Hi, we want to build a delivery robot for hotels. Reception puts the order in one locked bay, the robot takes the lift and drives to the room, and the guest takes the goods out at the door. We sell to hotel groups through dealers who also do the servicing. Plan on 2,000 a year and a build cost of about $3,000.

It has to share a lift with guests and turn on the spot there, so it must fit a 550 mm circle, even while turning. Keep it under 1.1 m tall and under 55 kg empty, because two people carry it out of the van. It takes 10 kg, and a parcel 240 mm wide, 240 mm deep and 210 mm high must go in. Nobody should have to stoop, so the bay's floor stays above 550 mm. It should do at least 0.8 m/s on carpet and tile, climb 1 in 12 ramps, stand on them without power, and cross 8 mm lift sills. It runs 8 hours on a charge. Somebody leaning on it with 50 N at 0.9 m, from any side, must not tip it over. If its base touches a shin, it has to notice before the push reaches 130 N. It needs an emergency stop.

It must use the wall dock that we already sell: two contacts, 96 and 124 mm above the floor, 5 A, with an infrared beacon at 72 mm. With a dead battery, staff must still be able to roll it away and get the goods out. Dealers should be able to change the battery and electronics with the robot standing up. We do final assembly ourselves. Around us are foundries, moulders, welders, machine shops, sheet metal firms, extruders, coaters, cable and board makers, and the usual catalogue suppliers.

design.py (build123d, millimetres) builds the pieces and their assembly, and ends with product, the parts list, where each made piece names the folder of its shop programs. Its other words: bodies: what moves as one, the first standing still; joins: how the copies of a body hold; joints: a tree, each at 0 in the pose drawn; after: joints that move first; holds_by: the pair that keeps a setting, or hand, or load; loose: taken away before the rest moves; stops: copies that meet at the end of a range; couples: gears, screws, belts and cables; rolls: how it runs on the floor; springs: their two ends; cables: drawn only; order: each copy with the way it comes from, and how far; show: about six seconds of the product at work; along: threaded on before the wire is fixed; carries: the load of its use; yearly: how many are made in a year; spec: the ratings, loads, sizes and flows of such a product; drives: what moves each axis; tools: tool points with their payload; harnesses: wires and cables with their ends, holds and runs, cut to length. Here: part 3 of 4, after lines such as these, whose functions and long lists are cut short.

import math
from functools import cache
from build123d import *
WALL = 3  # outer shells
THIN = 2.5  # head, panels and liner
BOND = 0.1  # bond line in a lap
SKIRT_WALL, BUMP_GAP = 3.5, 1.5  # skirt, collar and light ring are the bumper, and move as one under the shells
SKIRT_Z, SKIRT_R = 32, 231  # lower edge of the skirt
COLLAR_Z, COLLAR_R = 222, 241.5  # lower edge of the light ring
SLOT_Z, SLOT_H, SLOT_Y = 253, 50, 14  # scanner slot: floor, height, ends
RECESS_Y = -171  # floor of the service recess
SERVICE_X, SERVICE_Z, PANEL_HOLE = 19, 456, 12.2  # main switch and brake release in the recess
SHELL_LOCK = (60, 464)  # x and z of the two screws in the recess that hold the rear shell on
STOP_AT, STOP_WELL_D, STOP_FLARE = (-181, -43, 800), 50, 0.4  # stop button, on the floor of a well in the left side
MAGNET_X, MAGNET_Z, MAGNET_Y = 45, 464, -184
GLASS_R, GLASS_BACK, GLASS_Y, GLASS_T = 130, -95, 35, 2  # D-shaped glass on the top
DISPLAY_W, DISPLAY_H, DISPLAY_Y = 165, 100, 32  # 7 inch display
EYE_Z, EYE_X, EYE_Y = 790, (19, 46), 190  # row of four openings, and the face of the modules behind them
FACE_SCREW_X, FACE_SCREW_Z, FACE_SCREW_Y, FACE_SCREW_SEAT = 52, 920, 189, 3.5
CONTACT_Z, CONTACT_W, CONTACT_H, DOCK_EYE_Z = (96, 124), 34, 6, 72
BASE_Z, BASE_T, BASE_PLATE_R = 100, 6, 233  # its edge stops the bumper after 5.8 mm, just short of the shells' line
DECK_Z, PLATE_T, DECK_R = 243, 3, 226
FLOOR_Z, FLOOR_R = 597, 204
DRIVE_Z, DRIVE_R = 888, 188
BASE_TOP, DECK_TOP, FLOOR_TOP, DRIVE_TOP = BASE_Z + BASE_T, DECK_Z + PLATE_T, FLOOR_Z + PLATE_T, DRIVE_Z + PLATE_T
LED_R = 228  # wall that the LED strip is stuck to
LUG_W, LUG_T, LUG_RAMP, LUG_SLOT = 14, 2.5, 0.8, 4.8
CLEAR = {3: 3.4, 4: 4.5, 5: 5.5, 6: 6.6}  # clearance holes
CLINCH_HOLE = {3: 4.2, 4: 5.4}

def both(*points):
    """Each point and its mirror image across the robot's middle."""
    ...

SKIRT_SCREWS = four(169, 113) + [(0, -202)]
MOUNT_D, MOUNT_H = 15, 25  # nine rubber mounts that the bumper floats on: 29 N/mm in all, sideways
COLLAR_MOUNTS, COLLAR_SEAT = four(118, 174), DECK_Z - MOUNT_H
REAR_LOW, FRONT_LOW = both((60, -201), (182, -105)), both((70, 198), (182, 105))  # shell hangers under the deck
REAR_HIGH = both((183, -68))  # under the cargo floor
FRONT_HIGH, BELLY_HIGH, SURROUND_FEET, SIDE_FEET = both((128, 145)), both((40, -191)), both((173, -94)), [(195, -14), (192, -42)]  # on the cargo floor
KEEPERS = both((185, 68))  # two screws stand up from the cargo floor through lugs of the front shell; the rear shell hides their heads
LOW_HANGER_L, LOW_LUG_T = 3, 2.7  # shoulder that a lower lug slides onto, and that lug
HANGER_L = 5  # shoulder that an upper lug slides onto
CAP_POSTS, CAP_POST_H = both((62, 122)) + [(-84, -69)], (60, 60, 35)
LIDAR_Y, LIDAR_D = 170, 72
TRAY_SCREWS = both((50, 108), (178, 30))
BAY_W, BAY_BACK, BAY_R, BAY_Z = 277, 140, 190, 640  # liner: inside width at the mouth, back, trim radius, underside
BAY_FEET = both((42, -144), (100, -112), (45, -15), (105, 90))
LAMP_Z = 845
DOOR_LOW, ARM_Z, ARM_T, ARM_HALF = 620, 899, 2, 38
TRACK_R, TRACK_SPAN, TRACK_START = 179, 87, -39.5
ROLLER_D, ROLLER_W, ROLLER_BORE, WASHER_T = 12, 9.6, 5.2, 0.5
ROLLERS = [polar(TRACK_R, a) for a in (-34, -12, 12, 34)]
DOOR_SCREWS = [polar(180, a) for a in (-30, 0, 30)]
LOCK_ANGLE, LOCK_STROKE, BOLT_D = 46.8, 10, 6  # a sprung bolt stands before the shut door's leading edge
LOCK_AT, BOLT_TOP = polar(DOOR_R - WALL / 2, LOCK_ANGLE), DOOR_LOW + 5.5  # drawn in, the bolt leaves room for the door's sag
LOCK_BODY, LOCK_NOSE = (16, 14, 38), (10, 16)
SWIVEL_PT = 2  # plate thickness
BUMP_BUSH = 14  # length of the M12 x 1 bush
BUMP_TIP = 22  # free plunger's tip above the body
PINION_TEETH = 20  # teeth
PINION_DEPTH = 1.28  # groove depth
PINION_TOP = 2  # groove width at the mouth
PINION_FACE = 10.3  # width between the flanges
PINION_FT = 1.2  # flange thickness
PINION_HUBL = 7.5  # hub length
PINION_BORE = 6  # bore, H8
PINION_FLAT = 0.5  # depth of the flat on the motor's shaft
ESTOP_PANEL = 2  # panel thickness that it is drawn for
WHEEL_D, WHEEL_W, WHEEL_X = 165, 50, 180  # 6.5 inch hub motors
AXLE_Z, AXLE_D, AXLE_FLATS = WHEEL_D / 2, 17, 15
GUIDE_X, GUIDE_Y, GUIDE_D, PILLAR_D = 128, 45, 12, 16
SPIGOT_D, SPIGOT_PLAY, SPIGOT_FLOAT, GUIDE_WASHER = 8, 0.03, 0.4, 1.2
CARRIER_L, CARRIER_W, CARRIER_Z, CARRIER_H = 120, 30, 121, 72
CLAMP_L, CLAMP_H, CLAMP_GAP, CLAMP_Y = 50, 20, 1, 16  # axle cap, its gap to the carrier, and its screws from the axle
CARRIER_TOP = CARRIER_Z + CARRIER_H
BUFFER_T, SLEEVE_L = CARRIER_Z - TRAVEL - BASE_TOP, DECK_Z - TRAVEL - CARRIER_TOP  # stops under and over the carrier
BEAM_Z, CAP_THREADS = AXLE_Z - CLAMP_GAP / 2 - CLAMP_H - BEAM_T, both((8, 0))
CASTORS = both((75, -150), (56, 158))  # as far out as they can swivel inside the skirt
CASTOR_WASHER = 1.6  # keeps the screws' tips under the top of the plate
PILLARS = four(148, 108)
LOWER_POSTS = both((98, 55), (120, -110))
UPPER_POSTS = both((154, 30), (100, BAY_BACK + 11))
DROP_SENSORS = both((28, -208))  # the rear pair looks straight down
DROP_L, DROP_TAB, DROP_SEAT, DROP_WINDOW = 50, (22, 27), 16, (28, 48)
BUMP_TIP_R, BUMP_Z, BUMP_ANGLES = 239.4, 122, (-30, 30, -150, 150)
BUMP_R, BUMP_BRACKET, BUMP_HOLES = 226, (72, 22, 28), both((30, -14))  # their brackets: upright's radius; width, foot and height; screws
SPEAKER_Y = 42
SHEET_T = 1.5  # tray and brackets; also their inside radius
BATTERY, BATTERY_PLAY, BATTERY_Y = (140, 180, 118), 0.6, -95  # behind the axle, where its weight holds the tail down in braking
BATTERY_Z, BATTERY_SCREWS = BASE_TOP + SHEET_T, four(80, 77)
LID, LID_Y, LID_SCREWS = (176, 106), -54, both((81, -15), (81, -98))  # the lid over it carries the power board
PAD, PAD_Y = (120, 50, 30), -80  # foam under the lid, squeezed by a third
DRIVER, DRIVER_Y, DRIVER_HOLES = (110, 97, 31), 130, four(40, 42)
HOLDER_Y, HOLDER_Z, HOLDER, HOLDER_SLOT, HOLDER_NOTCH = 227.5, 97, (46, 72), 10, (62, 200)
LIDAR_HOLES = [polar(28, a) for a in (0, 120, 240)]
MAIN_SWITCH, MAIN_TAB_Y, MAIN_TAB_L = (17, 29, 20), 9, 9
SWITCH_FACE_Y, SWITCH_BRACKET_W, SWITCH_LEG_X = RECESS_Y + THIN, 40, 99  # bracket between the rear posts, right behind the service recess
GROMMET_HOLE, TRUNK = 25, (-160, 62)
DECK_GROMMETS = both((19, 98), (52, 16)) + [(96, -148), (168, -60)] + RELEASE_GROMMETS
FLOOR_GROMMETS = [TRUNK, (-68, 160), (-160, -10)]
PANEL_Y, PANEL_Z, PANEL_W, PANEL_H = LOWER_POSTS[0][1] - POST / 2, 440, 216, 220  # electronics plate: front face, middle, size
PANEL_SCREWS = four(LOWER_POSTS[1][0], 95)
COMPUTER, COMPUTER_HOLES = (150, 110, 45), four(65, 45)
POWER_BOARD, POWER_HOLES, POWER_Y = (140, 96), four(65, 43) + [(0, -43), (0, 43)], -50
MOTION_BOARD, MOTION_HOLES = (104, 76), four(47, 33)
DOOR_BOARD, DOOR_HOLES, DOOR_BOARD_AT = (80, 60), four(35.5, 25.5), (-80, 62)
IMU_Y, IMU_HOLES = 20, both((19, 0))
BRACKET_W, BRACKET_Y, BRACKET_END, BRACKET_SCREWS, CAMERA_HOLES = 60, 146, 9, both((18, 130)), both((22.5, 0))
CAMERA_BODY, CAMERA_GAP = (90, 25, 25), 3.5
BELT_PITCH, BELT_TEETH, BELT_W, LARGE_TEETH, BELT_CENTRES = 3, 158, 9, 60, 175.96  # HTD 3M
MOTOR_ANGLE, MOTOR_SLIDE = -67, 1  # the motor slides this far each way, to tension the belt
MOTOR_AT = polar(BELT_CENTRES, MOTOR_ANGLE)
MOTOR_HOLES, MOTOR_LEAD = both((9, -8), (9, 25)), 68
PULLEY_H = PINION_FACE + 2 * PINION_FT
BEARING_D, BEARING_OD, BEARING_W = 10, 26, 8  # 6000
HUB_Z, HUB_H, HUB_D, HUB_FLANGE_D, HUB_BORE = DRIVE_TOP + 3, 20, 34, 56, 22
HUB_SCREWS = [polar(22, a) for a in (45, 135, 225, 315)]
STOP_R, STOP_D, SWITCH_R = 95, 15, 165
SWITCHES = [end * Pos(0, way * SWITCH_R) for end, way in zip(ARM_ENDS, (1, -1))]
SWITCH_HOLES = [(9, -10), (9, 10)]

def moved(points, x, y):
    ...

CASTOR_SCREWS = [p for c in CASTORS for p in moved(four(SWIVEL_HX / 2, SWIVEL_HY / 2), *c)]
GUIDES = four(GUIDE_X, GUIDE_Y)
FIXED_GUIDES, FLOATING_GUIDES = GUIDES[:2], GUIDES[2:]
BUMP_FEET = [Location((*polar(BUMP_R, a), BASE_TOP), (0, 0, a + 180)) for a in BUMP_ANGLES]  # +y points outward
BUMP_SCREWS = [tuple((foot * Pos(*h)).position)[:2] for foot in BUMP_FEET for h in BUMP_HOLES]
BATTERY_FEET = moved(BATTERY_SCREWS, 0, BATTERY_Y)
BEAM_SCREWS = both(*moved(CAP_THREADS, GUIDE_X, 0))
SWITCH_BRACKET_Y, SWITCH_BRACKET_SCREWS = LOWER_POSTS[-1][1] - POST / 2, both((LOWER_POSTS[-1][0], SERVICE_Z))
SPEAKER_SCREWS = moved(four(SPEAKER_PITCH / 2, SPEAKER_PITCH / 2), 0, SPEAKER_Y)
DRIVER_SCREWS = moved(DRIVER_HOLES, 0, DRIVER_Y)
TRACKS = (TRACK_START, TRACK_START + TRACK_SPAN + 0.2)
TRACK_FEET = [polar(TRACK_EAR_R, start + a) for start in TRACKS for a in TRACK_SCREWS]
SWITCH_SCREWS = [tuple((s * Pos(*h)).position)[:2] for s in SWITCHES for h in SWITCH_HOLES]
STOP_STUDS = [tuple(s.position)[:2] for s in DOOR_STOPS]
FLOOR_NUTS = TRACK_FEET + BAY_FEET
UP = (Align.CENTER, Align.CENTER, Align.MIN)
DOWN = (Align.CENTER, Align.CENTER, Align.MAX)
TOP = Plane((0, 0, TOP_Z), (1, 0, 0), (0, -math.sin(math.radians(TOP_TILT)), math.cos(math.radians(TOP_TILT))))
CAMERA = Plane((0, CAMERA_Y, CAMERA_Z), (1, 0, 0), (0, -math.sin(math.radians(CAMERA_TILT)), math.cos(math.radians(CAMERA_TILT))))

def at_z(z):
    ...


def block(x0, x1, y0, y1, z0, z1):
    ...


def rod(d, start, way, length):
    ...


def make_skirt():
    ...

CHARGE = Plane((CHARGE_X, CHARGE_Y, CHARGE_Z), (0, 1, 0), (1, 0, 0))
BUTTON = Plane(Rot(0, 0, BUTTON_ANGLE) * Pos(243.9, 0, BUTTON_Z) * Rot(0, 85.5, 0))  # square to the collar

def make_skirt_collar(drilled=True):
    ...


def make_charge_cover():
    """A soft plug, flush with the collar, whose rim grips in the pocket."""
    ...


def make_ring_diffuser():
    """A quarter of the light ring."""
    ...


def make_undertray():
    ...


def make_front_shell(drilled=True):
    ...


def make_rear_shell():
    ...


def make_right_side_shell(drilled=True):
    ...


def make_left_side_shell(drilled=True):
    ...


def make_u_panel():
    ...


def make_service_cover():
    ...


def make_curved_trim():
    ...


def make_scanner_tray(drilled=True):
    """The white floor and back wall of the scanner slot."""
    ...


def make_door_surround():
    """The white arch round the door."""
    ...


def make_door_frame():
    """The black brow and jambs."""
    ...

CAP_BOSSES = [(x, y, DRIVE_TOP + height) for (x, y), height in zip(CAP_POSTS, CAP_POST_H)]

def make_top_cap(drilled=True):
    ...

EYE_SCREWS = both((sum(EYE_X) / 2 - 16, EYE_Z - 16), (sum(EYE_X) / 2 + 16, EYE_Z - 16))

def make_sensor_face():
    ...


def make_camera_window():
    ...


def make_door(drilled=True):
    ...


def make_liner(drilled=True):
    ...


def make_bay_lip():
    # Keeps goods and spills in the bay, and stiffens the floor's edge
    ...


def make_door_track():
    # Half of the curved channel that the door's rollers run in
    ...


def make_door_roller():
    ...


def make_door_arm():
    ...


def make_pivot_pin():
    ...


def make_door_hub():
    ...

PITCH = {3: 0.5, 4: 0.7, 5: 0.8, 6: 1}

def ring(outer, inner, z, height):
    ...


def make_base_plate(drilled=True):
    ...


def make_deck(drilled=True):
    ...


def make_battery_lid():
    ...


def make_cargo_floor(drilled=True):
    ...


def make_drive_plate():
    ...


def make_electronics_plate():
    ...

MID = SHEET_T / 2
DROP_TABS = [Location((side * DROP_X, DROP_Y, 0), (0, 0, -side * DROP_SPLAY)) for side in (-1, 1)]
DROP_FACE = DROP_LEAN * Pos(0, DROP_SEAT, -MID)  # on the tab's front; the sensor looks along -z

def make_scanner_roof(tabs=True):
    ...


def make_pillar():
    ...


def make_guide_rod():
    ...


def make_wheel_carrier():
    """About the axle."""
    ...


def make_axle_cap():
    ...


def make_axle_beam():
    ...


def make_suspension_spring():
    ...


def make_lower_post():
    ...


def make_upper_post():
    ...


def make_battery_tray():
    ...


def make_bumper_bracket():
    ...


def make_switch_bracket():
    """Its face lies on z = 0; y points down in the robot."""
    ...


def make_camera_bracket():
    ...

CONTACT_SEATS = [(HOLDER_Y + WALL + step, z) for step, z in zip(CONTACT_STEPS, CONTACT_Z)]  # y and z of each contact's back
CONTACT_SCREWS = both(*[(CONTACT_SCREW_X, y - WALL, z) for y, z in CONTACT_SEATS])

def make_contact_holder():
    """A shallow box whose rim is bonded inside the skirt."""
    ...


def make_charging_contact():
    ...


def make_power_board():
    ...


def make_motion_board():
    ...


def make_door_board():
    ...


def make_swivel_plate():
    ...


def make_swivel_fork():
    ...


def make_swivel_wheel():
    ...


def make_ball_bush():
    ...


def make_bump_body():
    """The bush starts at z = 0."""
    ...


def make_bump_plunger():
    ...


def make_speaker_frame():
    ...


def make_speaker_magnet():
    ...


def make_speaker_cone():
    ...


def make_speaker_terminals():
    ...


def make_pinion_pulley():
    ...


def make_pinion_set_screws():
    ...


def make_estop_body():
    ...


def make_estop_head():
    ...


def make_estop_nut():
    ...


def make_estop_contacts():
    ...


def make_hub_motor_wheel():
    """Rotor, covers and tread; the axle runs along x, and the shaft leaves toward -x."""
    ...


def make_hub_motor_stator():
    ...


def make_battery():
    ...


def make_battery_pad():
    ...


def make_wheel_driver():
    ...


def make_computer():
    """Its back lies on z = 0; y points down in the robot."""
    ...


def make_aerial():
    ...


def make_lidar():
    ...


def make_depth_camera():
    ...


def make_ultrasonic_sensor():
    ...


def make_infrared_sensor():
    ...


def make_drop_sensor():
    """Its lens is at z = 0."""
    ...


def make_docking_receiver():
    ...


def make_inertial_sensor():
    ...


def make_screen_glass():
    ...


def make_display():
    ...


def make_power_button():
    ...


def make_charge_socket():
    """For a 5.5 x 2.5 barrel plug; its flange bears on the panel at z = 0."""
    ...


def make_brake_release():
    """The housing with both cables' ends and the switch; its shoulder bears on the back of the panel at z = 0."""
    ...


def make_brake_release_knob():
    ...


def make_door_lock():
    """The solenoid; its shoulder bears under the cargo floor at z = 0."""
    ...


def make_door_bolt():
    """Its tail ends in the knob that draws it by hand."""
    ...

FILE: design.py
def make_main_switch():
    """Its shoulder bears on the back of the panel at z = 0."""
    with BuildPart() as switch:
        Box(*MAIN_SWITCH, align=DOWN)
        Cylinder(6, 11, align=UP)
        add(rod(7, (0, 0, 5), (0, 0, 1), 6), mode=Mode.SUBTRACT)
        with Locations((0, -MAIN_TAB_Y, -MAIN_SWITCH[2]), (0, MAIN_TAB_Y, -MAIN_SWITCH[2])):
            Box(6.3, 0.8, MAIN_TAB_L, align=DOWN)
    return switch.part


def make_main_switch_lever():
    with BuildPart() as lever:
        with Locations(Location((0, 0, 8.5), (-12, 0, 0))):
            Sphere(3.45)
            Cone(1.8, 2.5, 16, align=UP)
    return lever.part


def make_bay_lamp():
    with BuildPart() as lamp:
        Cylinder(14, 3, align=UP)
        fillet(lamp.edges().sort_by(Axis.Z)[-1], 2)
        Cylinder(10, 9, align=DOWN)
    return lamp.part


def make_led_strip():
    with BuildPart() as strip:
        add(ring(2 * LED_R + 3.2, 2 * LED_R, 0, 10))
    return strip.part


def make_door_motor():
    """Worm gearbox, motor and encoder; the mounting face is z = 0."""
    with BuildPart() as motor:
        with BuildSketch():
            with Locations((0, 8.5)):
                RectangleRounded(32, 46, 3)
        extrude(amount=-25)
        add(rod(24.4, (0, 31.5, -12.5), (0, 1, 0), 42))
        add(rod(9, (0, MOTOR_LEAD, -5), (0, 0, 1), 10))  # sleeve of the lead
        Cylinder(5, 0.8, align=UP)
        add(rod(6.1, (0, 0, -22), (0, 0, 1), 30), mode=Mode.SUBTRACT)
        add([rod(3, (x, y, 0), (0, 0, -1), 6) for x, y in MOTOR_HOLES], mode=Mode.SUBTRACT)
    return motor.part


def make_door_motor_shaft():
    with BuildPart() as shaft:
        add(rod(6, (0, 0, -21.9), (0, 0, 1), 46.9))
        chamfer(shaft.edges().filter_by(GeomType.CIRCLE), 0.4)
        add(block(-4, PINION_FLAT - PINION_BORE / 2, -3, 3, 4, 26), mode=Mode.SUBTRACT)
    return shaft.part


def pitch_r(teeth):
    return teeth * BELT_PITCH / (2 * math.pi)


def make_door_pulley():
    """HTD 3M teeth between two flanges."""
    tip = pitch_r(LARGE_TEETH) - 0.38
    with BuildPart() as pulley:
        with BuildSketch(at_z(PINION_FT)):
            Circle(tip)
            with PolarLocations(tip, LARGE_TEETH):
                Rectangle(2 * PINION_DEPTH, PINION_TOP, mode=Mode.SUBTRACT)
        extrude(amount=PINION_FACE)
        with Locations((0, 0, 0), (0, 0, PULLEY_H - PINION_FT)):
            Cylinder(tip + 2.3, PINION_FT, align=UP)
        Hole(HUB_D / 2)
        with Locations(*HUB_SCREWS):
            Hole(CLEAR[4] / 2)
    return pulley.part


def make_door_belt():
    lean = math.asin((pitch_r(LARGE_TEETH) - pitch_r(PINION_TEETH)) / BELT_CENTRES)
    with BuildPart() as belt:
        for out, mode in ((0.8, Mode.ADD), (-0.38, Mode.SUBTRACT)):
            large, small = pitch_r(LARGE_TEETH) + out, pitch_r(PINION_TEETH) + out
            (ax, ay), (bx, by) = [(x + r * math.sin(lean), r * math.cos(lean)) for x, r in ((0, large), (BELT_CENTRES, small))]
            with BuildSketch():
                with BuildLine():
                    Line((ax, ay), (bx, by))
                    ThreePointArc((bx, by), (BELT_CENTRES + small, 0), (bx, -by))
                    Line((bx, -by), (ax, -ay))
                    ThreePointArc((ax, -ay), (-large, 0), (ax, ay))
                make_face()
            extrude(amount=BELT_W / 2, both=True, mode=mode)
    return belt.part


def make_limit_switch():
    """A fork that the door arm's edge runs into."""
    with BuildPart() as switch:
        add([block(-6, 13, -5, 5, 0, 17), block(5, 13, -14, 14, 0, 3)])
        add(block(-6, 4, -5, 5, ARM_Z - DRIVE_TOP - 2, ARM_Z + ARM_T - DRIVE_TOP + 2), mode=Mode.SUBTRACT)
        with Locations(*SWITCH_HOLES):
            Hole(CLEAR[3] / 2)
    return switch.part


# ---------------------------------------------------------------- standard parts


def stack(*steps, bore=0):
    """A round part from (diameter, from z, to z) steps."""
    with BuildPart() as part:
        add([rod(d, (0, 0, low), (0, 0, 1), high - low) for d, low, high in steps])
        if bore:
            Hole(bore / 2)
    return part.part


def button_screw(d, length):
    """ISO 7380."""
    head_d, head_h, key = {3: (5.7, 1.65, 2), 4: (7.6, 2.2, 2.5), 5: (9.5, 2.75, 3), 6: (10.5, 3.3, 4)}[d]
    with BuildPart() as screw:
        with BuildSketch(Plane.XZ):
            Polygon((0, -length), (d / 2, -length), (d / 2, 0), (head_d / 2, 0), (head_d / 2, 0.15 * head_h), (0.45 * head_d, 0.4 * head_h), (0.23 * head_d, head_h), (0, head_h), align=None)
        revolve(axis=Axis.Z)
        with BuildSketch(at_z(head_h)):
            RegularPolygon(key / 2, 6, major_radius=False)
        extrude(amount=-0.6 * head_h, mode=Mode.SUBTRACT)
    return screw.part


def socket_screw(key, *steps):
    with BuildPart() as screw:
        add(stack(*steps))
        with BuildSketch(at_z(steps[0][2])):
            RegularPolygon(key / 2, 6, major_radius=False)
        extrude(amount=-0.55 * steps[0][2], mode=Mode.SUBTRACT)
    return screw.part


def hanger(length):
    """A shoulder screw, 4 mm with an M3 thread."""
    return socket_screw(2, (7, 0, 3), (4, -length, 0), (3, -length - 4, -length))


def tapping_screw(length):
    with BuildPart() as screw:
        with BuildSketch(Plane.XZ):
            Polygon((0, -length), (0.3, -length), (1.45, 2.3 - length), (1.45, 0), (2.75, 0), (2.75, 1.4), (1.8, 2.4), (0, 2.4), align=None)
        revolve(axis=Axis.Z)
        with Locations((0, 0, 2.4)):
            Box(3, 0.7, 2.6, mode=Mode.SUBTRACT)
            Box(0.7, 3, 2.6, mode=Mode.SUBTRACT)
    return screw.part


def hexagon(flats, height, bore, stud=0, collar=0):
    """A nut or standoff; with a stud, the thread at the other end is 12 deep."""
    with BuildPart() as part:
        with BuildSketch():
            RegularPolygon(flats / 2, 6, major_radius=False)
        extrude(amount=height)
        if collar:
            Cylinder(0.45 * flats, height + collar, align=UP)
        if stud:
            Cylinder(bore / 2, stud, align=DOWN)
        with Locations((0, 0, height)):
            Hole(bore / 2, 12 if stud else None)
    return part.part


def slot_nut():
    with BuildPart() as nut:
        with BuildSketch(Plane.XZ):
            Polygon((-2.9, -0.6), (-2.9, -1.8), (-5, -1.8), (-5, -3.6), (-3.2, -5.4), (3.2, -5.4), (5, -3.6), (5, -1.8), (2.9, -1.8), (2.9, -0.6), align=None)
        extrude(amount=6, both=True)
        Hole(2.5)
    return nut.part


# ---------------------------------------------------------------- where the copies go


def above(points, z):
    return [Pos(x, y, z) for x, y in points]


def below(points, z):
    return [Location((x, y, z), (180, 0, 0)) for x, y in points]


def facing(way, points, y, z=0):
    """Places in x and z whose own z points to the front (1) or the rear (-1)."""
    return [Location((px, y, pz + z), (-90 * way, 0, 0)) for px, pz in points]


SIDES = [Rot(0, 0, 180), Rot(0, 0, 0)]  # left, right
PULLEY_Z = ARM_Z + ARM_T
BOARD_LIFT = 10  # length of the clinched standoffs
PANEL_BACK = PANEL_Y - PLATE_T
CASTOR_SEATS = [place * Rot(0, 0, 90) for place in above(CASTORS, BASE_Z)]
SPEAKER_SEAT = Location((0, SPEAKER_Y, BASE_Z), (0, 180, 0))
PINION_SEAT = Location((*MOTOR_AT, PULLEY_Z - PINION_HUBL), (0, 0, 180))
STOP_SEAT = Location(STOP_AT, (0, -90, 0))
MAIN_SEAT, RELEASE_SEAT = facing(-1, both((SERVICE_X, SERVICE_Z)), SWITCH_FACE_Y + PLATE_T)
LOCK_SEAT = Location((*LOCK_AT, FLOOR_Z), (0, 0, LOCK_ANGLE))  # +y points to the axis
BUMP_AXES = [foot * Location((0, 0, BUMP_Z - BASE_TOP), (-90, 0, 0)) for foot in BUMP_FEET]  # in the brackets' uprights; z points outward
BUMP_SEATS = [axis * Pos(0, 0, BUMP_TIP_R - BUMP_TIP - BUMP_R) for axis in BUMP_AXES]
MOUNT_SEATS = below(SKIRT_SCREWS, SKIRT_Z + WALL + MOUNT_H) + above(COLLAR_MOUNTS, COLLAR_SEAT)
REAR_DROPS = above(DROP_SENSORS, BASE_Z)
FRONT_DROPS = [Pos(0, 0, SLOT_Z + SLOT_H) * tab * DROP_FACE for tab in DROP_TABS]
DROP_LENSES = [seat * Pos(0, 0, -29) for seat in REAR_DROPS] + [seat * Pos(0, 0, -7) for seat in FRONT_DROPS]
BEARING_SEATS = [Pos(0, 0, HUB_Z), Pos(0, 0, HUB_Z + HUB_H - BEARING_W)]

# Each small part, and its copies by what they are for.
SMALL = {
    "Screw M3x8": {
        "speaker": below(SPEAKER_SCREWS, BASE_Z - 0.8),
        "contacts": [Location(at, (90, 0, 0)) for at in CONTACT_SCREWS],
        "side shells": below(both(*SIDE_FEET), FLOOR_Z),
        "lidar": below(moved(LIDAR_HOLES, 0, LIDAR_Y), DECK_Z),
        "inertial": above(moved(IMU_HOLES, 0, IMU_Y), DECK_TOP + 2),
        "power board": above(moved(POWER_HOLES, 0, POWER_Y), DECK_TOP + BOARD_LIFT + 1.6),
        "motion board": facing(-1, MOTION_HOLES, PANEL_Y - BOARD_LIFT - 1.6, PANEL_Z),
        "door board": above(moved(DOOR_HOLES, *DOOR_BOARD_AT), DRIVE_Z + BOARD_LIFT + 1.6),
        "motor": above(moved(MOTOR_HOLES, *MOTOR_AT), DRIVE_TOP),
        "switches": above(SWITCH_SCREWS, DRIVE_TOP + 3),
        "camera": [CAMERA.location * Pos(x, y, CAMERA_GAP + CAMERA_BODY[2] + SHEET_T) for x, y in CAMERA_HOLES],
        "face": facing(1, both((FACE_SCREW_X, FACE_SCREW_Z)), FACE_SCREW_Y + FACE_SCREW_SEAT),
    },
    "Screw M3x6": {"terminals": [Location((0, y, z), (90, 0, 0)) for y, z in CONTACT_SEATS]},

    "Screw M4x6": {"battery tray": above(BATTERY_FEET, BASE_TOP + SHEET_T), "bumper brackets": above(BUMP_SCREWS, BASE_TOP + SHEET_T)},
    "Screw M4x8": {
        "lid": above(LID_SCREWS, DECK_TOP + PLATE_T),
        "driver": above(DRIVER_SCREWS, BASE_TOP + 3),
        "roof": above(TRAY_SCREWS, SLOT_Z + SLOT_H + SHEET_T),
        "computer": facing(-1, COMPUTER_HOLES, PANEL_BACK, PANEL_Z),
        "track": above(TRACK_FEET, FLOOR_TOP + THIN),
        "liner": above(BAY_FEET, BAY_Z + THIN + 1),
        "bracket": above(BRACKET_SCREWS, DRIVE_TOP + SHEET_T),
        "door": above(DOOR_SCREWS, ARM_Z + ARM_T + LUG_T),
        "collar": above(COLLAR_MOUNTS, DECK_TOP),
        "rear shell": facing(-1, both(SHELL_LOCK), RECESS_Y),
        "cap": below(CAP_POSTS, DRIVE_Z),
    },
    "Screw M4x12": {"keepers": below(KEEPERS, FLOOR_Z), "skirt": below(SKIRT_SCREWS, SKIRT_Z - THIN)},
    "Screw M4x20": {"hub": above(HUB_SCREWS, PULLEY_Z + PULLEY_H)},
    "Clinch stud": {"tray studs": above(TRAY_SCREWS, DECK_Z)},
    "Lock nut": {"roller nuts": above(ROLLERS, DOOR_LOW + LUG_T), "collar nuts": below(COLLAR_MOUNTS, COLLAR_SEAT - WALL)},
    "Slot nut": {"plate nuts": facing(-1, PANEL_SCREWS, PANEL_Y, PANEL_Z), "bracket nuts": facing(-1, SWITCH_BRACKET_SCREWS, SWITCH_BRACKET_Y)},
    "Screw M5x8": {"plate": facing(-1, PANEL_SCREWS, PANEL_BACK, PANEL_Z), "switch bracket": facing(-1, SWITCH_BRACKET_SCREWS, SWITCH_BRACKET_Y - PLATE_T)},
    "Screw M5x16": {
        "lower post feet": below(LOWER_POSTS, DECK_Z),
        "lower post heads": above(LOWER_POSTS, FLOOR_TOP),
        "upper post feet": below(UPPER_POSTS, FLOOR_Z),
        "upper post heads": above(UPPER_POSTS, DRIVE_TOP),
        "pivot": below([(0, 0)], DRIVE_Z),
        "fixed guide feet": below(FIXED_GUIDES, BASE_Z - GUIDE_WASHER),
        "floating guide feet": below(FLOATING_GUIDES, BASE_Z - GUIDE_WASHER),
        "guide heads": above(GUIDES, DECK_TOP + GUIDE_WASHER),
    },
    "Screw M6x8": {"castors": below(CASTOR_SCREWS, BASE_Z - SWIVEL_PT - CASTOR_WASHER)},
    "Castor washer": {"castor washers": below(CASTOR_SCREWS, BASE_Z - SWIVEL_PT)},
    "Screw M6x16": {"pillar feet": below(PILLARS, BASE_Z), "pillar heads": above(PILLARS, DECK_TOP), "beam": below(BEAM_SCREWS, BEAM_Z)},
    "Axle screw": {f"{name} axle": below([(x, -CLAMP_Y), (x, CLAMP_Y)], AXLE_Z - CLAMP_GAP / 2 - CLAMP_H) for name, x in (("left", -GUIDE_X), ("right", GUIDE_X))},
    "Tapping screw": {"eyes": facing(-1, EYE_SCREWS, EYE_Y - 1.6)},
    "Shell hanger": {"hangers over": above(FRONT_HIGH + BELLY_HIGH + SURROUND_FEET, FLOOR_TOP + HANGER_L), "hangers under": below(REAR_HIGH, FLOOR_Z - HANGER_L)},
    "Low hanger": {"deck hangers": below(REAR_LOW + FRONT_LOW, DECK_Z - LOW_HANGER_L)},
    "Insert M4": {"cap inserts": [Location(foot, (180, 0, 0)) for foot in CAP_BOSSES]},
    "Insert M3": {"face inserts": facing(1, both((FACE_SCREW_X, FACE_SCREW_Z)), FACE_SCREW_Y), "side inserts": below(both(*SIDE_FEET), FLOOR_TOP)},
    "Clinch nut M4": {
        "deck nuts": below(LID_SCREWS, DECK_Z),
        "shell nuts": facing(1, both(SHELL_LOCK), SWITCH_FACE_Y + PLATE_T),
        "floor nuts": below(FLOOR_NUTS, FLOOR_Z),
        "drive nuts": below(STOP_STUDS + BRACKET_SCREWS, DRIVE_Z),
        "arm nuts": below(DOOR_SCREWS, ARM_Z),
    },
    "Clinch nut M3": {"inertial nuts": below(moved(IMU_HOLES, 0, IMU_Y), DECK_Z), "switch nuts": below(SWITCH_SCREWS, DRIVE_Z)},
    "Board standoff": {
        "power standoffs": above(moved(POWER_HOLES, 0, POWER_Y), DECK_TOP),
        "motion standoffs": facing(-1, MOTION_HOLES, PANEL_Y, PANEL_Z),
        "door standoffs": above(moved(DOOR_HOLES, *DOOR_BOARD_AT), DRIVE_Z),
    },
    "Standoff 35": {"cap standoffs": [Location(CAP_BOSSES[2], (180, 0, 0))]},
    "Standoff 40": {"bay standoffs": above(BAY_FEET, FLOOR_TOP), "skirt standoffs": below(SKIRT_SCREWS, BASE_Z)},
    "Standoff 60": {"cap standoffs": [Location(foot, (180, 0, 0)) for foot in CAP_BOSSES[:2]]},
    "Grommet": {"deck grommets": above(DECK_GROMMETS, DECK_Z), "floor grommets": above(FLOOR_GROMMETS, FLOOR_Z), "drive grommet": above([TRUNK], DRIVE_Z)},
    "Magnet": {"panel magnets": facing(1, both((MAGNET_X, MAGNET_Z)), MAGNET_Y), "cover magnets": facing(-1, both((MAGNET_X, MAGNET_Z)), MAGNET_Y)},
    "Guide bush": {"lower bushes": above(GUIDES, CARRIER_Z), "upper bushes": below(GUIDES, CARRIER_TOP)},
    "Guide washer": {"fixed washers": below(FIXED_GUIDES, BASE_Z), "floating washers": below(FLOATING_GUIDES, BASE_Z), "head washers": above(GUIDES, DECK_TOP)},
    "Sensor nut": {
        "rear backing nuts": [seat * Pos(0, 0, BASE_T) for seat in REAR_DROPS], "rear nuts": [seat * Pos(0, 0, -4) for seat in REAR_DROPS],
        "front backing nuts": [seat * Pos(0, 0, SHEET_T) for seat in FRONT_DROPS], "front nuts": [seat * Pos(0, 0, -4) for seat in FRONT_DROPS],
        "bumper backing nuts": [axis * Pos(0, 0, -MID - 4) for axis in BUMP_AXES], "bumper nuts": [axis * Pos(0, 0, MID) for axis in BUMP_AXES],
    },
    "Panel nut": {
        "button nut": [BUTTON.offset(-SKIRT_WALL - 2.65).location], "main nut": [MAIN_SEAT * Pos(0, 0, PLATE_T)],
        "release nut": [RELEASE_SEAT * Pos(0, 0, PLATE_T)], "socket nut": [CHARGE.offset(-THIN - 2.7).location],
    },
}


def placed(name, shape):
    return [place * shape for places in SMALL[name].values() for place in places]


def each(places, shape):
    return [place * shape for place in places]


def used(*uses):
    """Names of the copies of small parts that serve these uses."""
    return [f"{name}-{k + 1}" for name, sets in SMALL.items() for k, use in enumerate(use for use, places in sets.items() for _ in places) if use in uses]


def copies(name, count):
    return [f"{name}-{k + 1}" for k in range(count)]


if __name__ == "__main__":
    assembly = Compound(children=[
        Pos(0, 0, BASE_Z) * make_base_plate(),  # Base plate-1
        *each(CASTOR_SEATS, make_swivel_plate()),  # Castor plate
        *each(CASTOR_SEATS, make_swivel_fork()),  # Castor fork
        *each(CASTOR_SEATS, make_swivel_wheel()),  # Castor wheel
        *each([side * Pos(WHEEL_X, 0, AXLE_Z) for side in SIDES], make_hub_motor_stator()),  # Hub motor stator
        *each([side * Pos(WHEEL_X, 0, AXLE_Z) for side in SIDES], make_hub_motor_wheel()),  # Hub motor wheel
        *each(above(both((GUIDE_X, 0)), AXLE_Z), make_wheel_carrier()),  # Wheel carrier
        *each(above(both((GUIDE_X, 0)), AXLE_Z), make_axle_cap()),  # Axle cap
        Pos(0, 0, BEAM_Z) * make_axle_beam(),  # Axle beam-1
        *each(above(GUIDES, BASE_TOP), make_guide_rod()),  # Guide rod
        *each(above(GUIDES, CARRIER_TOP), make_suspension_spring()),  # Suspension spring
        *each(above(GUIDES, BASE_TOP), stack((28, 0, BUFFER_T), bore=11.5)),  # Rubber washer
        *each(below(GUIDES, DECK_Z), stack((24, 0, SLEEVE_L), bore=11.5)),  # Bump sleeve
        *each(above(PILLARS, BASE_TOP), make_pillar()),  # Pillar
        Pos(0, BATTERY_Y, BASE_TOP) * make_battery_tray(),  # Battery tray-1
        Pos(0, BATTERY_Y, BATTERY_Z) * make_battery(),  # Battery-1
        Pos(0, PAD_Y, DECK_TOP) * make_battery_pad(),  # Battery pad-1
        Pos(0, 0, DECK_TOP) * make_battery_lid(),  # Battery lid-1
        Pos(0, DRIVER_Y, BASE_TOP) * make_wheel_driver(),  # Wheel driver-1
        SPEAKER_SEAT * make_speaker_frame(),  # Loudspeaker frame-1
        SPEAKER_SEAT * make_speaker_magnet(),  # Loudspeaker magnet-1
        SPEAKER_SEAT * make_speaker_cone(),  # Loudspeaker cone-1
        SPEAKER_SEAT * make_speaker_terminals(),  # Loudspeaker terminals-1
        *each(DROP_LENSES, make_drop_sensor()),  # Drop sensor
        *each(BUMP_FEET, make_bumper_bracket()),  # Bumper bracket
        *each(BUMP_SEATS, make_bump_body()),  # Bumper switch
        *each(BUMP_SEATS, make_bump_plunger()),  # Bumper switch plunger
        *each(MOUNT_SEATS, stack((MOUNT_D, 0, MOUNT_H), (4, -10, 0)) - rod(4, (0, 0, MOUNT_H), (0, 0, -1), 8)),  # Skirt mount
        make_contact_holder(),  # Contact holder-1
        *each([Pos(0, y, z) for y, z in CONTACT_SEATS], make_charging_contact()),  # Charging contact
        *each(facing(1, [(0, DOCK_EYE_Z)], HOLDER_Y), make_docking_receiver()),  # Docking receiver
        Pos(0, 0, DECK_Z) * make_deck(),  # Deck-1
        Pos(0, LIDAR_Y, DECK_TOP) * make_lidar(),  # Lidar-1
        make_scanner_tray(),  # Scanner tray-1
        *each(above(TRAY_SCREWS, SLOT_Z), hexagon(7, SLOT_H, 4)),  # Standoff 50
        Pos(0, 0, SLOT_Z + SLOT_H) * make_scanner_roof(),  # Scanner roof-1
        Pos(0, IMU_Y, DECK_TOP) * make_inertial_sensor(),  # Inertial sensor-1
        Pos(0, POWER_Y, DECK_TOP + BOARD_LIFT) * make_power_board(),  # Power board-1
        *each(above(LOWER_POSTS, DECK_TOP), make_lower_post()),  # Lower post
        *placed("Slot nut", slot_nut()),  # Slot nut
        *each(facing(-1, [(0, PANEL_Z)], PANEL_Y), make_electronics_plate()),  # Electronics plate
        *each(facing(1, [(0, PANEL_Z)], PANEL_Y), make_computer()),  # Computer
        *each(above(both((55, PANEL_Y + 25)), PANEL_Z + COMPUTER[1] / 2), make_aerial()),  # Aerial
        *each(facing(-1, [(0, PANEL_Z)], PANEL_Y - BOARD_LIFT), make_motion_board()),  # Motion board
        Pos(0, 0, FLOOR_Z) * make_cargo_floor(),  # Cargo floor-1
        *each(above(UPPER_POSTS, FLOOR_TOP), make_upper_post()),  # Upper post
        *each([Location((0, 0, FLOOR_TOP), (0, 0, start + TRACK_SPAN / 2)) for start in TRACKS], make_door_track()),  # Door track
        make_liner(),  # Liner-1
        make_bay_lip(),  # Bay lip-1
        *each(above(BAY_FEET, BAY_Z + THIN), stack((9, 0, 1), bore=4.1)),  # Sealing washer
        Location((0, BAY_BACK - 3.4, LAMP_Z), (89.4, 0, 0)) * make_bay_lamp(),  # Bay lamp-1
        Pos(0, 0, DRIVE_Z) * make_drive_plate(),  # Drive plate-1
        Pos(*DOOR_BOARD_AT, DRIVE_Z + BOARD_LIFT) * make_door_board(),  # Door board-1
        Pos(0, 0, DRIVE_TOP) * make_pivot_pin(),  # Pivot pin-1
        *each(BEARING_SEATS, stack((15.1, 0, BEARING_W), bore=BEARING_D)),  # Bearing inner ring
        *each(BEARING_SEATS, stack((BEARING_OD, 0, BEARING_W), bore=15.7)),  # Bearing outer ring
        Pos(0, 0, HUB_Z + BEARING_W) * stack((14, 0, HUB_H - 2 * BEARING_W), bore=BEARING_D + 0.1),  # Spacer ring-1
        Pos(0, 0, HUB_Z + HUB_H + 0.05) * (stack((13.6, 0, 1), bore=9.6) - block(-1, 1, 0, 8, 0, 1)),  # Circlip-1
        Pos(0, 0, HUB_Z) * make_door_hub(),  # Door hub-1
        Pos(0, 0, ARM_Z) * make_door_arm(),  # Door arm-1
        Pos(0, 0, PULLEY_Z) * make_door_pulley(),  # Door pulley-1
        Location((0, 0, PULLEY_Z + PULLEY_H / 2), (0, 0, MOTOR_ANGLE - 90)) * make_door_belt(),  # Door belt-1
        Pos(*MOTOR_AT, DRIVE_Z) * make_door_motor(),  # Door motor-1
        Pos(*MOTOR_AT, DRIVE_Z) * make_door_motor_shaft(),  # Door motor shaft-1
        PINION_SEAT * make_pinion_pulley(),  # Motor pulley-1
        PINION_SEAT * make_pinion_set_screws(),  # Motor pulley set screws-1
        *each([Pos(0, 0, DRIVE_TOP) * s for s in SWITCHES], make_limit_switch()),  # Limit switch
        *each(above(STOP_STUDS, DRIVE_TOP), stack((STOP_D, 0, 15), (4, -5, 0))),  # Door buffer
        make_door(),  # Door-1
        *each(below(ROLLERS, DOOR_LOW - WASHER_T - 0.3), make_door_roller()),  # Door roller
        *each(below(ROLLERS, DOOR_LOW - WASHER_T - 10), socket_screw(2.5, (9, 0, 4), (5, -10, 0), (4, -18, -10))),  # Shoulder screw
        *each(below(ROLLERS, DOOR_LOW), stack((8, 0, WASHER_T), bore=4.3)),  # Washer
        *placed("Lock nut", hexagon(7, 3.2, 4, collar=1.8)),  # Lock nut
        LOCK_SEAT * make_door_lock(),  # Door lock-1
        LOCK_SEAT * make_door_bolt(),  # Door lock plunger-1
        LOCK_SEAT * Pos(0, 0, PLATE_T) * hexagon(12, 2.5, LOCK_NOSE[0]),  # Door lock nut-1
        Pos(0, BRACKET_Y, DRIVE_TOP) * make_camera_bracket(),  # Camera bracket-1
        CAMERA.offset(CAMERA_GAP).location * make_depth_camera(),  # Depth camera-1
        make_undertray(),  # Undertray-1
        make_skirt(),  # Skirt-1
        make_skirt_collar(),  # Skirt collar-1
        BUTTON.location * make_power_button(),  # Power button-1
        CHARGE.location * make_charge_socket(),  # Charge socket-1
        make_charge_cover(),  # Charge cover-1
        *placed("Panel nut", hexagon(14, 2.5, 12)),  # Panel nut
        Pos(0, 0, COLLAR_Z + 3) * make_led_strip(),  # LED strip-1
        *each([Rot(0, 0, 90 * k) for k in range(4)], make_ring_diffuser()),  # Ring diffuser
        make_front_shell(),  # Front shell-1
        make_rear_shell(),  # Rear shell-1
        make_left_side_shell(),  # Left side shell-1
        make_right_side_shell(),  # Right side shell-1
        make_u_panel(),  # U panel-1
        make_curved_trim(),  # Curved trim-1
        make_service_cover(),  # Service cover-1
        *each(facing(1, [(0, SERVICE_Z)], SWITCH_FACE_Y), make_switch_bracket()),  # Switch bracket
        MAIN_SEAT * make_main_switch(),  # Main switch-1
        MAIN_SEAT * make_main_switch_lever(),  # Main switch lever-1
        RELEASE_SEAT * make_brake_release(),  # Brake release-1
        RELEASE_SEAT * make_brake_release_knob(),  # Brake release knob-1
        STOP_SEAT * make_estop_body(),  # Stop button body-1
        STOP_SEAT * make_estop_head(),  # Stop button head-1
        STOP_SEAT * Pos(0, 0, ESTOP_PANEL - THIN) * make_estop_nut(),  # Stop button nut-1
        STOP_SEAT * make_estop_contacts(),  # Stop button contacts-1
        make_door_surround(),  # Door surround-1
        make_door_frame(),  # Door frame-1
        make_sensor_face(),  # Sensor face-1
        CAMERA.offset(-1 - BOND).location * make_camera_window(),  # Camera window-1
        *each(facing(1, [(sum(EYE_X) / 2, EYE_Z)], EYE_Y), make_ultrasonic_sensor()),  # Ultrasonic sensor
        *each(facing(1, [(-sum(EYE_X) / 2, EYE_Z)], EYE_Y), make_infrared_sensor()),  # Infrared sensor
        make_top_cap(),  # Top cap-1
        TOP.offset(-GLASS_T).location * make_screen_glass(),  # Screen glass-1
        TOP.location * Pos(0, DISPLAY_Y - 0.7, -GLASS_T) * make_display(),  # Display-1
        *placed("Screw M3x8", button_screw(3, 8)),  # Screw M3x8
        *placed("Screw M3x6", button_screw(3, 6)),  # Screw M3x6
        *placed("Screw M4x6", button_screw(4, 6)),  # Screw M4x6
        *placed("Screw M4x8", button_screw(4, 8)),  # Screw M4x8
        *placed("Screw M4x12", button_screw(4, 12)),  # Screw M4x12
        *placed("Screw M4x20", button_screw(4, 20)),  # Screw M4x20
        *placed("Screw M5x8", button_screw(5, 8)),  # Screw M5x8
        *placed("Screw M5x16", button_screw(5, 16)),  # Screw M5x16
        *placed("Screw M6x8", button_screw(6, 8)),  # Screw M6x8
        *placed("Screw M6x16", button_screw(6, 16)),  # Screw M6x16
        *placed("Axle screw", socket_screw(5, (10, 0, 6), (6, -30, 0))),  # Axle screw
        *placed("Tapping screw", tapping_screw(9.5)),  # Tapping screw
        *placed("Shell hanger", hanger(HANGER_L)),  # Shell hanger
        *placed("Low hanger", hanger(LOW_HANGER_L)),  # Low hanger
        *placed("Clinch stud", stack((4, 0, 20))),  # Clinch stud
        *placed("Insert M4", stack((5, -8, 0), bore=4)),  # Insert M4
        *placed("Insert M3", stack((4, -4, 0), bore=3)),  # Insert M3
        *placed("Clinch nut M4", stack((7.9, 0, 2), (CLINCH_HOLE[4], -0.9, 0), bore=4)),  # Clinch nut M4
        *placed("Clinch nut M3", stack((6.3, 0, 1.5), (CLINCH_HOLE[3], -0.9, 0), bore=3)),  # Clinch nut M3
        *placed("Board standoff", stack((CLINCH_HOLE[3], 0, BOARD_LIFT), bore=3)),  # Board standoff
        *placed("Standoff 35", hexagon(7, 35, 4, stud=6)),  # Standoff 35
        *placed("Standoff 40", hexagon(7, 40, 4, stud=6)),  # Standoff 40
        *placed("Standoff 60", hexagon(7, 60, 4, stud=6)),  # Standoff 60
        *placed("Grommet", stack((31, -2.5, 0), (GROMMET_HOLE, 0, PLATE_T), (31, PLATE_T, PLATE_T + 2.5), bore=19)),  # Grommet
        *placed("Magnet", stack((6, 0, 3))),  # Magnet
        *placed("Guide bush", make_ball_bush()),  # Guide bush
        *placed("Guide washer", stack((15, 0, GUIDE_WASHER), bore=5.3)),  # Guide washer
        *placed("Castor washer", stack((12, 0, CASTOR_WASHER), bore=6.4)),  # Castor washer
        *placed("Sensor nut", hexagon(17, 4, 12)),  # Sensor nut
    ])


# ---------------------------------------------------------------- the product

WHITE, NAVY, BLACK = "#f4f4f6 plastic", "#262355 plastic", "#0c0c0e plastic"
MADE = {
    ("ABS", WHITE): ["Skirt", "Skirt collar", "Curved trim", "Scanner tray", "Door surround", "Sensor face", "Top cap", "Liner", "Bay lip"],
    ("ABS", NAVY): ["Front shell", "Rear shell", "Left side shell", "Right side shell", "U panel", "Service cover"],
    ("ABS", BLACK): ["Undertray", "Door frame"],
    ("ABS V0", BLACK): ["Contact holder"],
    ("TPE", WHITE): ["Charge cover"],
    ("PC", BLACK): ["Door"],
    ("PC", "#cfeeff plastic"): ["Ring diffuser"],
    ("acrylic", BLACK): ["Camera window"],
    ("acetal (POM)", "white plastic"): ["Door track", "Door roller"],
    ("mild steel S235", "black paint"): ["Base plate"],
    ("mild steel S235", "zinc steel"): ["Deck", "Cargo floor", "Battery lid", "Switch bracket", "Axle beam"],
    ("steel DC01", "zinc steel"): ["Battery tray", "Bumper bracket", "Camera bracket", "Door arm"],
    ("aluminium 5052-H32", "aluminium"): ["Drive plate", "Electronics plate"],
    ("aluminium 5052-H32", "white paint"): ["Scanner roof"],
    ("aluminium 6061-T6", "aluminium"): ["Pillar", "Wheel carrier", "Axle cap", "Door hub"],
    ("aluminium 6063-T6", "aluminium"): ["Lower post", "Upper post"],
    ("stainless steel 303", "stainless steel"): ["Pivot pin"],
    ("hardened shaft steel", "ground steel"): ["Guide rod"],
    ("spring steel", "blackened steel"): ["Suspension spring"],
    ("brass C360", "nickel"): ["Charging contact"],
    ("FR4", "green"): ["Power board", "Motion board", "Door board"],
}
# Machine screws and standoffs are bought with a thread-locking patch, which their sizes can't say
STANDARD = {
    **{f"Screw {size}": f"ISO7380 {size}" for size in ("M3x6", "M3x8", "M4x6", "M4x8", "M4x12", "M4x20", "M5x8", "M5x16", "M6x8", "M6x16")},
    "Axle screw": "ISO4762 M6x30", "Tapping screw": "TAPPING 2.9x9.5", "Lock nut": "ISO10511 M4", "Castor washer": "ISO7089 M6",
    "Clinch nut M4": "CLINCH M4", "Clinch nut M3": "CLINCH M3", "Clinch stud": "STUD M4x20", "Board standoff": "STANDOFF M3x10", "Insert M4": "INSERT M4x8", "Insert M3": "INSERT M3x4",
    "Bearing inner ring": "BEARING 6000", "Bearing outer ring": "BEARING 6000", "Magnet": "MAGNET 6x3",
}


def thread(d, z0, z1, points=((0, 0),), male=False, pitch=None):
    return [{"male": male, "d": d, "pitch": pitch or PITCH[d], "from": [x, y, z0], "to": [x, y, z1]} for x, y in points]


def set_screw_threads(male, r):
    return [{"male": male, "d": 3, "pitch": 0.5, "from": [3 * x, 3 * y, PINION_HUBL / 2], "to": [r * x, r * y, PINION_HUBL / 2]} for x, y in ((1, 0), (0, 1))]


def unit(name, material, finish, grams, threads=(), **more):
    return {"bought": name, "material": material, "finish": finish, "grams": grams, **({"threads": threads} if threads else {}), **more}


HUB_MOTOR = "brushless hub servo motor 6.5 inch, 24 V 160 W, 8 N m rated, 15 N m peak, 200 rpm, with 1400-line encoder and spring-applied brake 4 N m with cable release"
CASTOR = "swivel castor, top plate 60 x 60, 75 x 22 polyurethane, offset 16, 50 kg"
BUMPER = "panel-mount plunger microswitch M12 x 1, pretravel 0.4 mm, overtravel 5.5 mm, normally closed, with leads"
ISOLATOR = "toggle switch M12, on-off, SPST, 30 A 32 V DC"
DOOR_MOTOR = "worm gear motor 24 V 30 rpm, 0.5 N m, 46 x 32, shaft 6 x 25 mm with flat, with Hall encoder and suppression capacitor"
SCREEN = "7 inch touch display with bonded cover glass, USB-C, 5 V 3 W"
PC = "fanless computer 12 V 15 W with Wi-Fi and 4G aerials"
STOP = "emergency stop button 16 mm, 30 mm head, twist release, 2 NC"
SPEAKER = "full-range loudspeaker 66 x 66 x 33, 8 ohm, 5 W"
PINION = "timing pulley HTD 3M, 20 teeth, 9 mm belt, on a slip clutch set to 0.75 N m, bore 6"
RELEASE = "twist-lock pull control M12, 15 mm stroke, for two Bowden cables, with normally closed switch 30 V 2 A"
LOCK = "solenoid lock 24 V 6 W, spring-locked, plunger 6 mm, stroke 10 mm, M10 nose, with hand release"
SWITCH = "latching push switch 12 mm, 30 V 2 A"
BOUGHT = {
    "Hub motor stator": unit(HUB_MOTOR, "steel", "steel", 1900),
    "Hub motor wheel": unit(HUB_MOTOR, "aluminium", "#1c1c1e plastic", 1900),
    "Castor plate": unit(CASTOR, "zinc steel", "zinc steel", 86),
    "Castor fork": unit(CASTOR, "zinc steel", "zinc steel", 120),
    "Castor wheel": unit(CASTOR, "polyurethane", "grey", 75),
    "Guide bush": unit("linear ball bush 12 x 21 x 30, standard, 410 N", "bearing steel", "ground steel", 32),
    "Rubber washer": unit("rubber buffer washer 11.5 x 28 x 5", "rubber", "black rubber", 3),
    "Bump sleeve": unit("rubber buffer sleeve 11.5 x 24 x 40, 80 Shore A", "rubber", "black rubber", 17),
    "Guide washer": unit("large washer ISO 7093, 5.3 x 15 x 1.2", "steel", "zinc steel", 1.5),
    "Sealing washer": unit("nylon sealing washer 4.1 x 9 x 1", "pa6", "white plastic", 0.06),
    "Skirt mount": unit("rubber buffer mount 15 x 25 M4, stud 10 mm and tapped hole", "rubber", "black rubber", 9, thread(4, 0, -10, male=True) + thread(4, MOUNT_H, MOUNT_H - 8)),
    "Bumper switch": unit(BUMPER, "pbt", "black plastic", 38, thread(12, 0, BUMP_BUSH, male=True, pitch=1)),
    "Bumper switch plunger": unit(BUMPER, "stainless steel 304", "stainless steel", 6),
    "Battery": unit("lithium iron phosphate battery pack 24 V 20 Ah with protection board (BMS), thermistor, charge gauge and isolated serial port", "plastic", "#2b5fa8 plastic", 5000),
    "Battery pad": unit("self-adhesive foam pad 120 x 50 x 30", "foam", "black rubber", 22),
    "Wheel driver": unit("two-channel brushless servo driver 24 V, 15 A rated and 30 A peak a channel, CAN, 24 V quick-stop input", "aluminium", "black paint", 450),
    "Computer": unit(PC, "aluminium", "dark grey paint", 1000, thread(4, 0, 7, COMPUTER_HOLES)),
    "Aerial": unit(PC, "plastic", "black plastic", 10),
    "Lidar": unit("2D lidar scanner 25 m, Ethernet, 12 V 3 W", "plastic", BLACK, 250, thread(3, 0, 7, LIDAR_HOLES)),
    "Depth camera": unit("depth camera 90 x 25 x 25, USB-C, 5 V 2 W", "aluminium", "aluminium", 75, thread(3, CAMERA_BODY[2], CAMERA_BODY[2] - 8, CAMERA_HOLES)),
    "Ultrasonic sensor": unit("ultrasonic range sensor module 5 V 0.1 W", "plastic", "black plastic", 9),
    "Infrared sensor": unit("infrared range sensor module 5 V 0.15 W", "plastic", "dark grey plastic", 7),
    "Drop sensor": unit("infrared time-of-flight drop sensor M12 x 50, range 1 m, 100 Hz, 5 V 0.1 W", "brass", "nickel", 21, thread(12, 0, DROP_L, male=True, pitch=1)),
    "Sensor nut": unit("panel nut M12 x 1", "brass", "nickel", 4, thread(12, 0, 4, pitch=1)),
    "Docking receiver": unit("infrared docking receiver 5 V 0.02 W", "plastic", "light grey plastic", 3),
    "Inertial sensor": unit("inertial sensor module, serial, 5 V 0.2 W", "aluminium", "red paint", 25),
    "Loudspeaker frame": unit(SPEAKER, "zinc steel", "zinc steel", 88),
    "Loudspeaker magnet": unit(SPEAKER, "hard ferrite", "black ferrite", 47),
    "Loudspeaker cone": unit(SPEAKER, "paper", "black paper", 2.2, flexible=True),
    "Loudspeaker terminals": unit(SPEAKER, "tinned brass on fibre board", "tin", 0.5),
    "Screen glass": unit(SCREEN, "glass", "clear", 300),
    "Display": unit(SCREEN, "plastic", "#27365c plastic", 260),
    "Stop button body": unit(STOP, "pa6", "black plastic", 5, thread(16, -9.5, -0.5, male=True, pitch=1)),
    "Stop button head": unit(STOP, "pa6", "red plastic", 6),
    "Stop button nut": unit(STOP, "pa6", "grey plastic", 1.5, thread(16, -5.9, -2, pitch=1)),
    "Stop button contacts": unit(STOP, "pa6", "grey plastic", 5),
    "Power button": unit(SWITCH, "stainless steel", "dark grey paint", 9, thread(12, 0, -14, male=True, pitch=0.75)),
    "Charge socket": unit("DC barrel socket, panel 5.5 x 2.5, M12, 30 V 5 A, with leads", "plastic", "black plastic", 6, thread(12, 0, -14, male=True, pitch=0.75)),
    "Brake release": unit(RELEASE, "pa6", "black plastic", 45, thread(12, 0, 9, male=True, pitch=0.75)),
    "Brake release knob": unit(RELEASE, "steel", "yellow plastic", 20),
    "Door lock": unit(LOCK, "steel", "zinc steel", 48, thread(LOCK_NOSE[0], 0, LOCK_NOSE[1], male=True, pitch=0.75)),
    "Door lock plunger": unit(LOCK, "steel", "nickel", 21),
    "Door lock nut": unit("panel nut M10 x 0.75", "steel", "zinc steel", 1, thread(LOCK_NOSE[0], 0, 2.5, pitch=0.75)),
    "Main switch": unit(ISOLATOR, "plastic", "black plastic", 22, thread(12, 0, 11, male=True, pitch=0.75)),
    "Main switch lever": unit(ISOLATOR, "brass", "nickel", 4),
    "Panel nut": unit("panel nut M12 x 0.75", "brass", "nickel", 1.5, thread(12, 0, 2.5, pitch=0.75)),
    "Bay lamp": unit("round LED lamp 20 mm, 5 V 0.5 W, self-adhesive", "plastic", "white plastic", 6),
    "LED strip": unit("addressable LED strip 10 mm, 5 V 5 W, self-adhesive", "plastic", "white plastic", 35, flexible=True),
    "Door motor": unit(DOOR_MOTOR, "zinc alloy", "zinc alloy", 165, thread(3, 0, -6, MOTOR_HOLES)),
    "Door motor shaft": unit(DOOR_MOTOR, "steel", "steel", 10),
    "Motor pulley": unit(PINION, "aluminium 6061", "aluminium", 10.6, set_screw_threads(False, 7)),
    "Motor pulley set screws": unit(PINION, "steel 45H", "black steel", 0.27, set_screw_threads(True, 6)),
    "Door pulley": unit("timing pulley HTD 3M, 60 teeth, 9 mm belt, bore 34, four holes", "aluminium 6061", "aluminium", 52),  # a stock pulley that its seller bores and drills to order
    "Door belt": unit(f"timing belt HTD 3M, 3 mm pitch, {BELT_W} wide, endless, {BELT_TEETH * BELT_PITCH} long, {BELT_TEETH} teeth", "rubber", "black rubber", 9, flexible=True),
    "Limit switch": unit("slotted optical limit sensor, 6 mm gap, 5 V 0.1 W", "plastic", "black plastic", 5),

    "Door buffer": unit("rubber buffer 15 x 15 with M4 x 5 stud", "rubber", "black rubber", 6, thread(4, 0, -5, male=True)),
    "Spacer ring": unit("spacer ring 10 x 14 x 4", "steel", "steel", 2.3),
    "Circlip": unit("shaft circlip DIN 471 10 x 1", "spring steel", "blackened steel", 0.4, flexible=True),
    "Shoulder screw": unit("shoulder screw 5 x 10, M4", "steel", "blackened steel", 4, thread(4, -10, -18, male=True)),
    "Washer": unit("small washer ISO 7092, 4.3 x 8 x 0.5", "steel", "zinc steel", 0.14),
    "Shell hanger": unit("shoulder screw 4 x 5, M3", "steel", "blackened steel", 1.3, thread(3, -HANGER_L, -HANGER_L - 4, male=True)),
    "Low hanger": unit("shoulder screw 4 x 3, M3", "steel", "blackened steel", 1.1, thread(3, -LOW_HANGER_L, -LOW_HANGER_L - 4, male=True)),
    "Slot nut": unit("T-slot nut for profile, slot 6, M5, with ball, steel", "steel", "zinc steel", 3, thread(5, -0.6, -5.4)),
    "Standoff 35": unit("hexagon standoff M4 x 35, male-female", "steel", "zinc steel", 11, thread(4, 0, -6, male=True) + thread(4, 35, 23)),
    "Standoff 40": unit("hexagon standoff M4 x 40, male-female", "steel", "zinc steel", 13, thread(4, 0, -6, male=True) + thread(4, 40, 28)),
    "Standoff 60": unit("hexagon standoff M4 x 60, male-female", "steel", "zinc steel", 19, thread(4, 0, -6, male=True) + thread(4, 60, 48)),
    "Standoff 50": unit("hexagon standoff M4 x 50, female-female", "steel", "zinc steel", 12, thread(4, 0, 50)),
    "Grommet": unit("rubber grommet, hole 25, bore 19, panel 3", "rubber", "black rubber", 3.5),
}

UPWARD, DOWNWARD, FRONT, REAR, LEFT, RIGHT = [0, 0, 1], [0, 0, -1], [0, 1, 0], [0, -1, 0], [-1, 0, 0], [1, 0, 0]


def put(names, way=None, travel=40):
    """A step of the order: the copies, and the side that they come from."""
    return {"put": [names] if isinstance(names, str) else names, **({"from": list(way), "travel": travel} if way else {})}


def led(names, *moves):
    """A step with several moves, from its place outward."""
    return {"put": names, "path": list(moves)}


def group(name, way, travel, *steps):
    """Built aside, then put in."""
    return [{"group": name, "steps": list(steps)}, put(f"@{name}", way, travel)]


def wheel_module(name, k):
    return group(
        f"{name} wheel module", UPWARD, 190,
        put(f"Wheel carrier-{k + 1}"),
        put(used("upper bushes")[k::2], UPWARD), put(used("lower bushes")[k::2], DOWNWARD, 80),
        put([f"Hub motor stator-{k + 1}", f"Hub motor wheel-{k + 1}"], DOWNWARD, 100),
        put(f"Axle cap-{k + 1}", DOWNWARD, 100), put(used(f"{name} axle"), DOWNWARD, 110),
    )


def drop_sensor(k, pair):
    """A sensor with its backing nut goes in from behind, and takes its second nut in front."""
    back = DROP_LENSES[k].z_axis.direction
    return [*group(f"drop sensor {k + 1}", back, 60, put(f"Drop sensor-{k + 1}"), put(used(f"{pair} backing nuts")[k % 2], back, 60)), put(used(f"{pair} nuts")[k % 2], -back, 60)]


def bumper_switch(k):
    """Set on its bracket to a gauge."""
    out = BUMP_AXES[k].z_axis.direction
    return group(
        f"bumper bracket {k + 1}", UPWARD, 60,
        put([f"Bumper switch-{k + 1}", f"Bumper switch plunger-{k + 1}"]),
        put(used("bumper backing nuts")[k], out), put(f"Bumper bracket-{k + 1}", out), put(used("bumper nuts")[k], out),
    )


def pressed(host, *uses):
    return [[name, host, "press"] for name in used(*uses)]


WHEELS = [("left", 0, -1), ("right", 1, 1)]
RINGS = [[f"Bearing inner ring-{k}", f"Bearing outer ring-{k}"] for k in (1, 2)]

ORDER = [
    put("Base plate-1"),
    *[put([f"Castor {part}-{k + 1}" for part in ("plate", "fork", "wheel")], DOWNWARD, 80) for k in range(4)],
    put([f"Loudspeaker {part}-1" for part in ("frame", "magnet", "cone", "terminals")], DOWNWARD, 120),
    *[led(used(use), [0, 0, -20], [0, -14, 0], [0, 0, -70]) for use in ("castor washers", "castors")], put(used("speaker", "skirt standoffs"), DOWNWARD, 90),
    put(copies("Skirt mount", len(SKIRT_SCREWS)), DOWNWARD),
    put(["Battery tray-1", "Wheel driver-1", *copies("Pillar", 4), *copies("Guide rod", 2)], UPWARD, 80),
    put(used("fixed washers"), DOWNWARD, 110), put(used("fixed guide feet", "pillar feet"), DOWNWARD, 120),
    *drop_sensor(0, "rear"), *drop_sensor(1, "rear"),
    put(used("driver", "battery tray") + copies("Rubber washer", 4), UPWARD, 160),
    *[step for k in range(4) for step in bumper_switch(k)], put(used("bumper brackets"), UPWARD),
    *wheel_module("left", 0), *wheel_module("right", 1),
    put(copies("Guide rod", 4)[2:], UPWARD, 160), put(used("floating washers"), DOWNWARD, 110), put(used("floating guide feet"), DOWNWARD, 120),
    put("Axle beam-1", DOWNWARD, 70), put(used("beam"), DOWNWARD, 80),
    put(copies("Suspension spring", 4), UPWARD, 70), put(copies("Bump sleeve", 4), UPWARD, 70),
    *group(
        "deck", UPWARD, 230,
        put("Deck-1"), put(used("deck nuts", "inertial nuts", "tray studs", "deck hangers"), DOWNWARD), put(used("deck grommets"), UPWARD),
        put(["Lidar-1", "Inertial sensor-1"], UPWARD, 80), put(used("inertial"), UPWARD, 80),
        put(copies("Lower post", 4), UPWARD, 80), put(used("lidar", "lower post feet"), DOWNWARD),
        *group(
            "collar", DOWNWARD, 190,
            put("Skirt collar-1"), put("Power button-1", BUTTON.z_dir), put(used("button nut"), -BUTTON.z_dir),
            put("Charge socket-1", RIGHT), put(used("socket nut"), LEFT),
            put(copies("Skirt mount", len(MOUNT_SEATS))[len(SKIRT_SCREWS):], UPWARD), put(used("collar nuts"), DOWNWARD, 60),
            put("LED strip-1", UPWARD),  # a straight strip that is wrapped round the collar
            *[put(name, UPWARD) for name in copies("Ring diffuser", 4)],
        ),
        put(used("collar"), UPWARD),
    ),
    put(used("pillar heads"), UPWARD),  # these draw the deck down against the springs
    put(used("head washers"), UPWARD, 70), put(used("guide heads"), UPWARD, 70),
    put("Scanner tray-1", UPWARD, 370), put(copies("Standoff 50", 4), UPWARD, 80),
    *group("roof", UPWARD, 320, put("Scanner roof-1"), *drop_sensor(2, "front"), *drop_sensor(3, "front")),
    put(used("roof"), UPWARD, 80),
    led(["Battery-1"], [0, 0, 145], [0, -240, 0]),
    *group(
        "power", UPWARD, 360,
        put("Battery lid-1"), put(used("power standoffs"), DOWNWARD), put("Battery pad-1", DOWNWARD), put("Power board-1", UPWARD), put(used("power board"), UPWARD, 80),
    ),
    put(used("lid"), UPWARD, 80),
    put(used("plate nuts", "bracket nuts"), UPWARD, 280),
    *group(
        "electronics", UPWARD, 290,
        put("Electronics plate-1"), put(used("motion standoffs"), FRONT), put(["Computer-1", *copies("Aerial", 2)], FRONT),
        put("Motion board-1", REAR), put(used("computer", "motion board"), REAR),
    ),
    put(used("plate"), REAR),
    *group(
        "switches", REAR, 80,
        put("Switch bracket-1"), put(used("shell nuts"), FRONT, 60), put(["Main switch-1", "Main switch lever-1"], FRONT, 80), put("Brake release-1", FRONT, 80),
        put(used("main nut", "release nut"), REAR), put("Brake release knob-1", REAR, 60),
    ),
    put(used("switch bracket"), REAR, 60),
